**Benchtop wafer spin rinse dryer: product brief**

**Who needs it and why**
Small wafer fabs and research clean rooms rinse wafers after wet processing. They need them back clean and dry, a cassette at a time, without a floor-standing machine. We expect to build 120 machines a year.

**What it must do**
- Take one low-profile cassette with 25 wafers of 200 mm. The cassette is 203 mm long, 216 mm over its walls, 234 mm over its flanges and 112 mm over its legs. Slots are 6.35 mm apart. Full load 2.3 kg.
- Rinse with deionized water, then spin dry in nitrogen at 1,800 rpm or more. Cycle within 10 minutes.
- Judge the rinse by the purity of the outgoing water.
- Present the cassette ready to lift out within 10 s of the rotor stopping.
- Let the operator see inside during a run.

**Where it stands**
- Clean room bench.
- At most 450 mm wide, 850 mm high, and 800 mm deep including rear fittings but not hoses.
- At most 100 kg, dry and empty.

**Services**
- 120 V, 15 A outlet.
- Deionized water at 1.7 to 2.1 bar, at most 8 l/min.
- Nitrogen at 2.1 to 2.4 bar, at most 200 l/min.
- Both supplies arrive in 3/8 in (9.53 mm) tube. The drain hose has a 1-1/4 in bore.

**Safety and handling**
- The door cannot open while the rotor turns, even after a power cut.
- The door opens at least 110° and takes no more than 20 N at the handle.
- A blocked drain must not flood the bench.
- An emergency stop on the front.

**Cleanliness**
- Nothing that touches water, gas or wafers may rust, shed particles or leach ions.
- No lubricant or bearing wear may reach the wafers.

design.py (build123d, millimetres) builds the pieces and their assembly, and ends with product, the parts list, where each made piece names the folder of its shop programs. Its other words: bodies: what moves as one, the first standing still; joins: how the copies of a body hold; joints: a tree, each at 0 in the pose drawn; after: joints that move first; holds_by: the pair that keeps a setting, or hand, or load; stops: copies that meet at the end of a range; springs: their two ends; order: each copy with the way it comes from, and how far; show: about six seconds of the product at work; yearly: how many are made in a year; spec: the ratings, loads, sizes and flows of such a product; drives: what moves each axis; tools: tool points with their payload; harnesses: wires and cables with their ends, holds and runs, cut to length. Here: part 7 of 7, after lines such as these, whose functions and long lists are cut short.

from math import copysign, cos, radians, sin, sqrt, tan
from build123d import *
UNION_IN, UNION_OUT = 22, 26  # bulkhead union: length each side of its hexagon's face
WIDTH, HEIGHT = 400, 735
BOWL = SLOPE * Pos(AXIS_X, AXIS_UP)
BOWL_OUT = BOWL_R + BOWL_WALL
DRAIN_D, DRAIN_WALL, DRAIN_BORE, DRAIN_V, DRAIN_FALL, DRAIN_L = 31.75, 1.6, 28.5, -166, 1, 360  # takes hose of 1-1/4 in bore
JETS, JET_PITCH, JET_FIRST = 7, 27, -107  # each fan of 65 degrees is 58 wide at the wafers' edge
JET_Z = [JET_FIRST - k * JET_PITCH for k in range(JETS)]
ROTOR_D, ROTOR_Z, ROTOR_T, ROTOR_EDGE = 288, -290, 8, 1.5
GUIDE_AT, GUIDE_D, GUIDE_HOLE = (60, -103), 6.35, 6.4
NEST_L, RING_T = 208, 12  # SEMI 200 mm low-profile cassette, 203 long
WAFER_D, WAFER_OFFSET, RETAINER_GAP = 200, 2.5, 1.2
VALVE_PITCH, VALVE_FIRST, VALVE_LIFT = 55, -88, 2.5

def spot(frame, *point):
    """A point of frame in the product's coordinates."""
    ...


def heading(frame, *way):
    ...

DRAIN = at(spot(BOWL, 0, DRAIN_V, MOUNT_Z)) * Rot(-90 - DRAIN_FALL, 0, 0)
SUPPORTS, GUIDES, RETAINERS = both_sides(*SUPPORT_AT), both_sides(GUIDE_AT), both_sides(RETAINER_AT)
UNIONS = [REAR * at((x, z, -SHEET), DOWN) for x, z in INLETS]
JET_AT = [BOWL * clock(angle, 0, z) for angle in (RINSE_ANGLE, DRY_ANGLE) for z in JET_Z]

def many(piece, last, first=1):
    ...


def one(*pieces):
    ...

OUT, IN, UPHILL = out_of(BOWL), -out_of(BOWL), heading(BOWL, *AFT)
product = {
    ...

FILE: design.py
    "spec": {
        "size": [WIDTH, None, HEIGHT],
        "grams": 80000,
        "wafer": WAFER_D, "rpm": 2000, "volts": 120, "watts": 1400, "bar": 2.4, "range_c": [20, 70],
        "meets": ["DI water", "N2"],
        "wetted": [*one("Bowl shell", "Bowl rear plate", "Drain trough", "Trough end", "Drain pipe", "Rotor back plate", "Rotor front ring", "Rotor hub", "Window", "Door seal",
                        "Labyrinth plate", "Valve block", "Water inlet tube", "Nitrogen inlet tube", "Rinse tube", "Drying gas tube", "Vent boss", "Relief valve", "Purge check valve",
                        "Heater adapter", "Heater adapter O-ring", "Level switch", "Water pressure switch"),
                   *many("Nozzle", JETS), *many("Gas nozzle", JETS),
                   *[copy for piece in ("Spray manifold", "Trough boss", "Guide rod", "Guide rod gusset", "Retainer sleeve") for copy in many(piece, 2)],
                   *[copy for piece in ("Cassette support", "Valve body", "Valve diaphragm") for copy in many(piece, 4)]],
        "hot": {"Nitrogen heater-1": 80, **dict.fromkeys(many("Blanket heater", 3), 60)},
        "flows": [
            {"of": "water", "bar": 2.1, "in": spot(UNIONS[0], 0, 0, UNION_OUT - 3), "out": spot(JET_AT[3], 0, 0, BOWL_OUT), "open": {"water valve": VALVE_LIFT},
             "shut": {"water valve": 0}, "bore": 2},
            {"of": "nitrogen", "bar": 2.4, "in": spot(UNIONS[1], 0, 0, UNION_OUT - 3), "out": spot(JET_AT[JETS + 3], 0, 0, BOWL_OUT), "open": {"dry valve": VALVE_LIFT},
             "shut": {"dry valve": 0}, "bore": 2},
            {"of": "water", "bar": 0, "in": spot(BOWL, 0, GUIDE_AT[1], JET_Z[3]), "out": spot(DRAIN, 0, 0, DRAIN_L - 3), "bore": 20},
        ],
        # the supply's pressure, the motor's peak torque, and at full speed the loaded cassette and each support's own mass; the rotor's unbalance offsets the cassette
        "loads": [{"in": "Valve block-1", "bar": 2.4}, {"joint": "rotor", "newton_metres": 5},
                  *[{"on": f"Cassette support-{k}", "newtons": 1150, "way": -UPHILL, "at": spot(BOWL, *SUPPORTS[k - 1], ROTOR_Z + NEST_L / 2)} for k in (1, 2)],
                  *[{"on": f"Cassette support-{k}", "newtons": 1600, "way": heading(BOWL, u, v, 0).normalized(), "at": spot(BOWL, u, v, ROTOR_Z + NEST_L / 2)}
                    for k, (u, v) in enumerate(SUPPORTS, 1)]],
        "mates": [["Rotor front ring-1", "cassette nest 200"], ["Bulkhead union-1", "compression fitting 3/8"], ["Bulkhead union-2", "compression fitting 3/8"],
                  ["Drain pipe-1", "hose stub 31.75"]],
    },
}
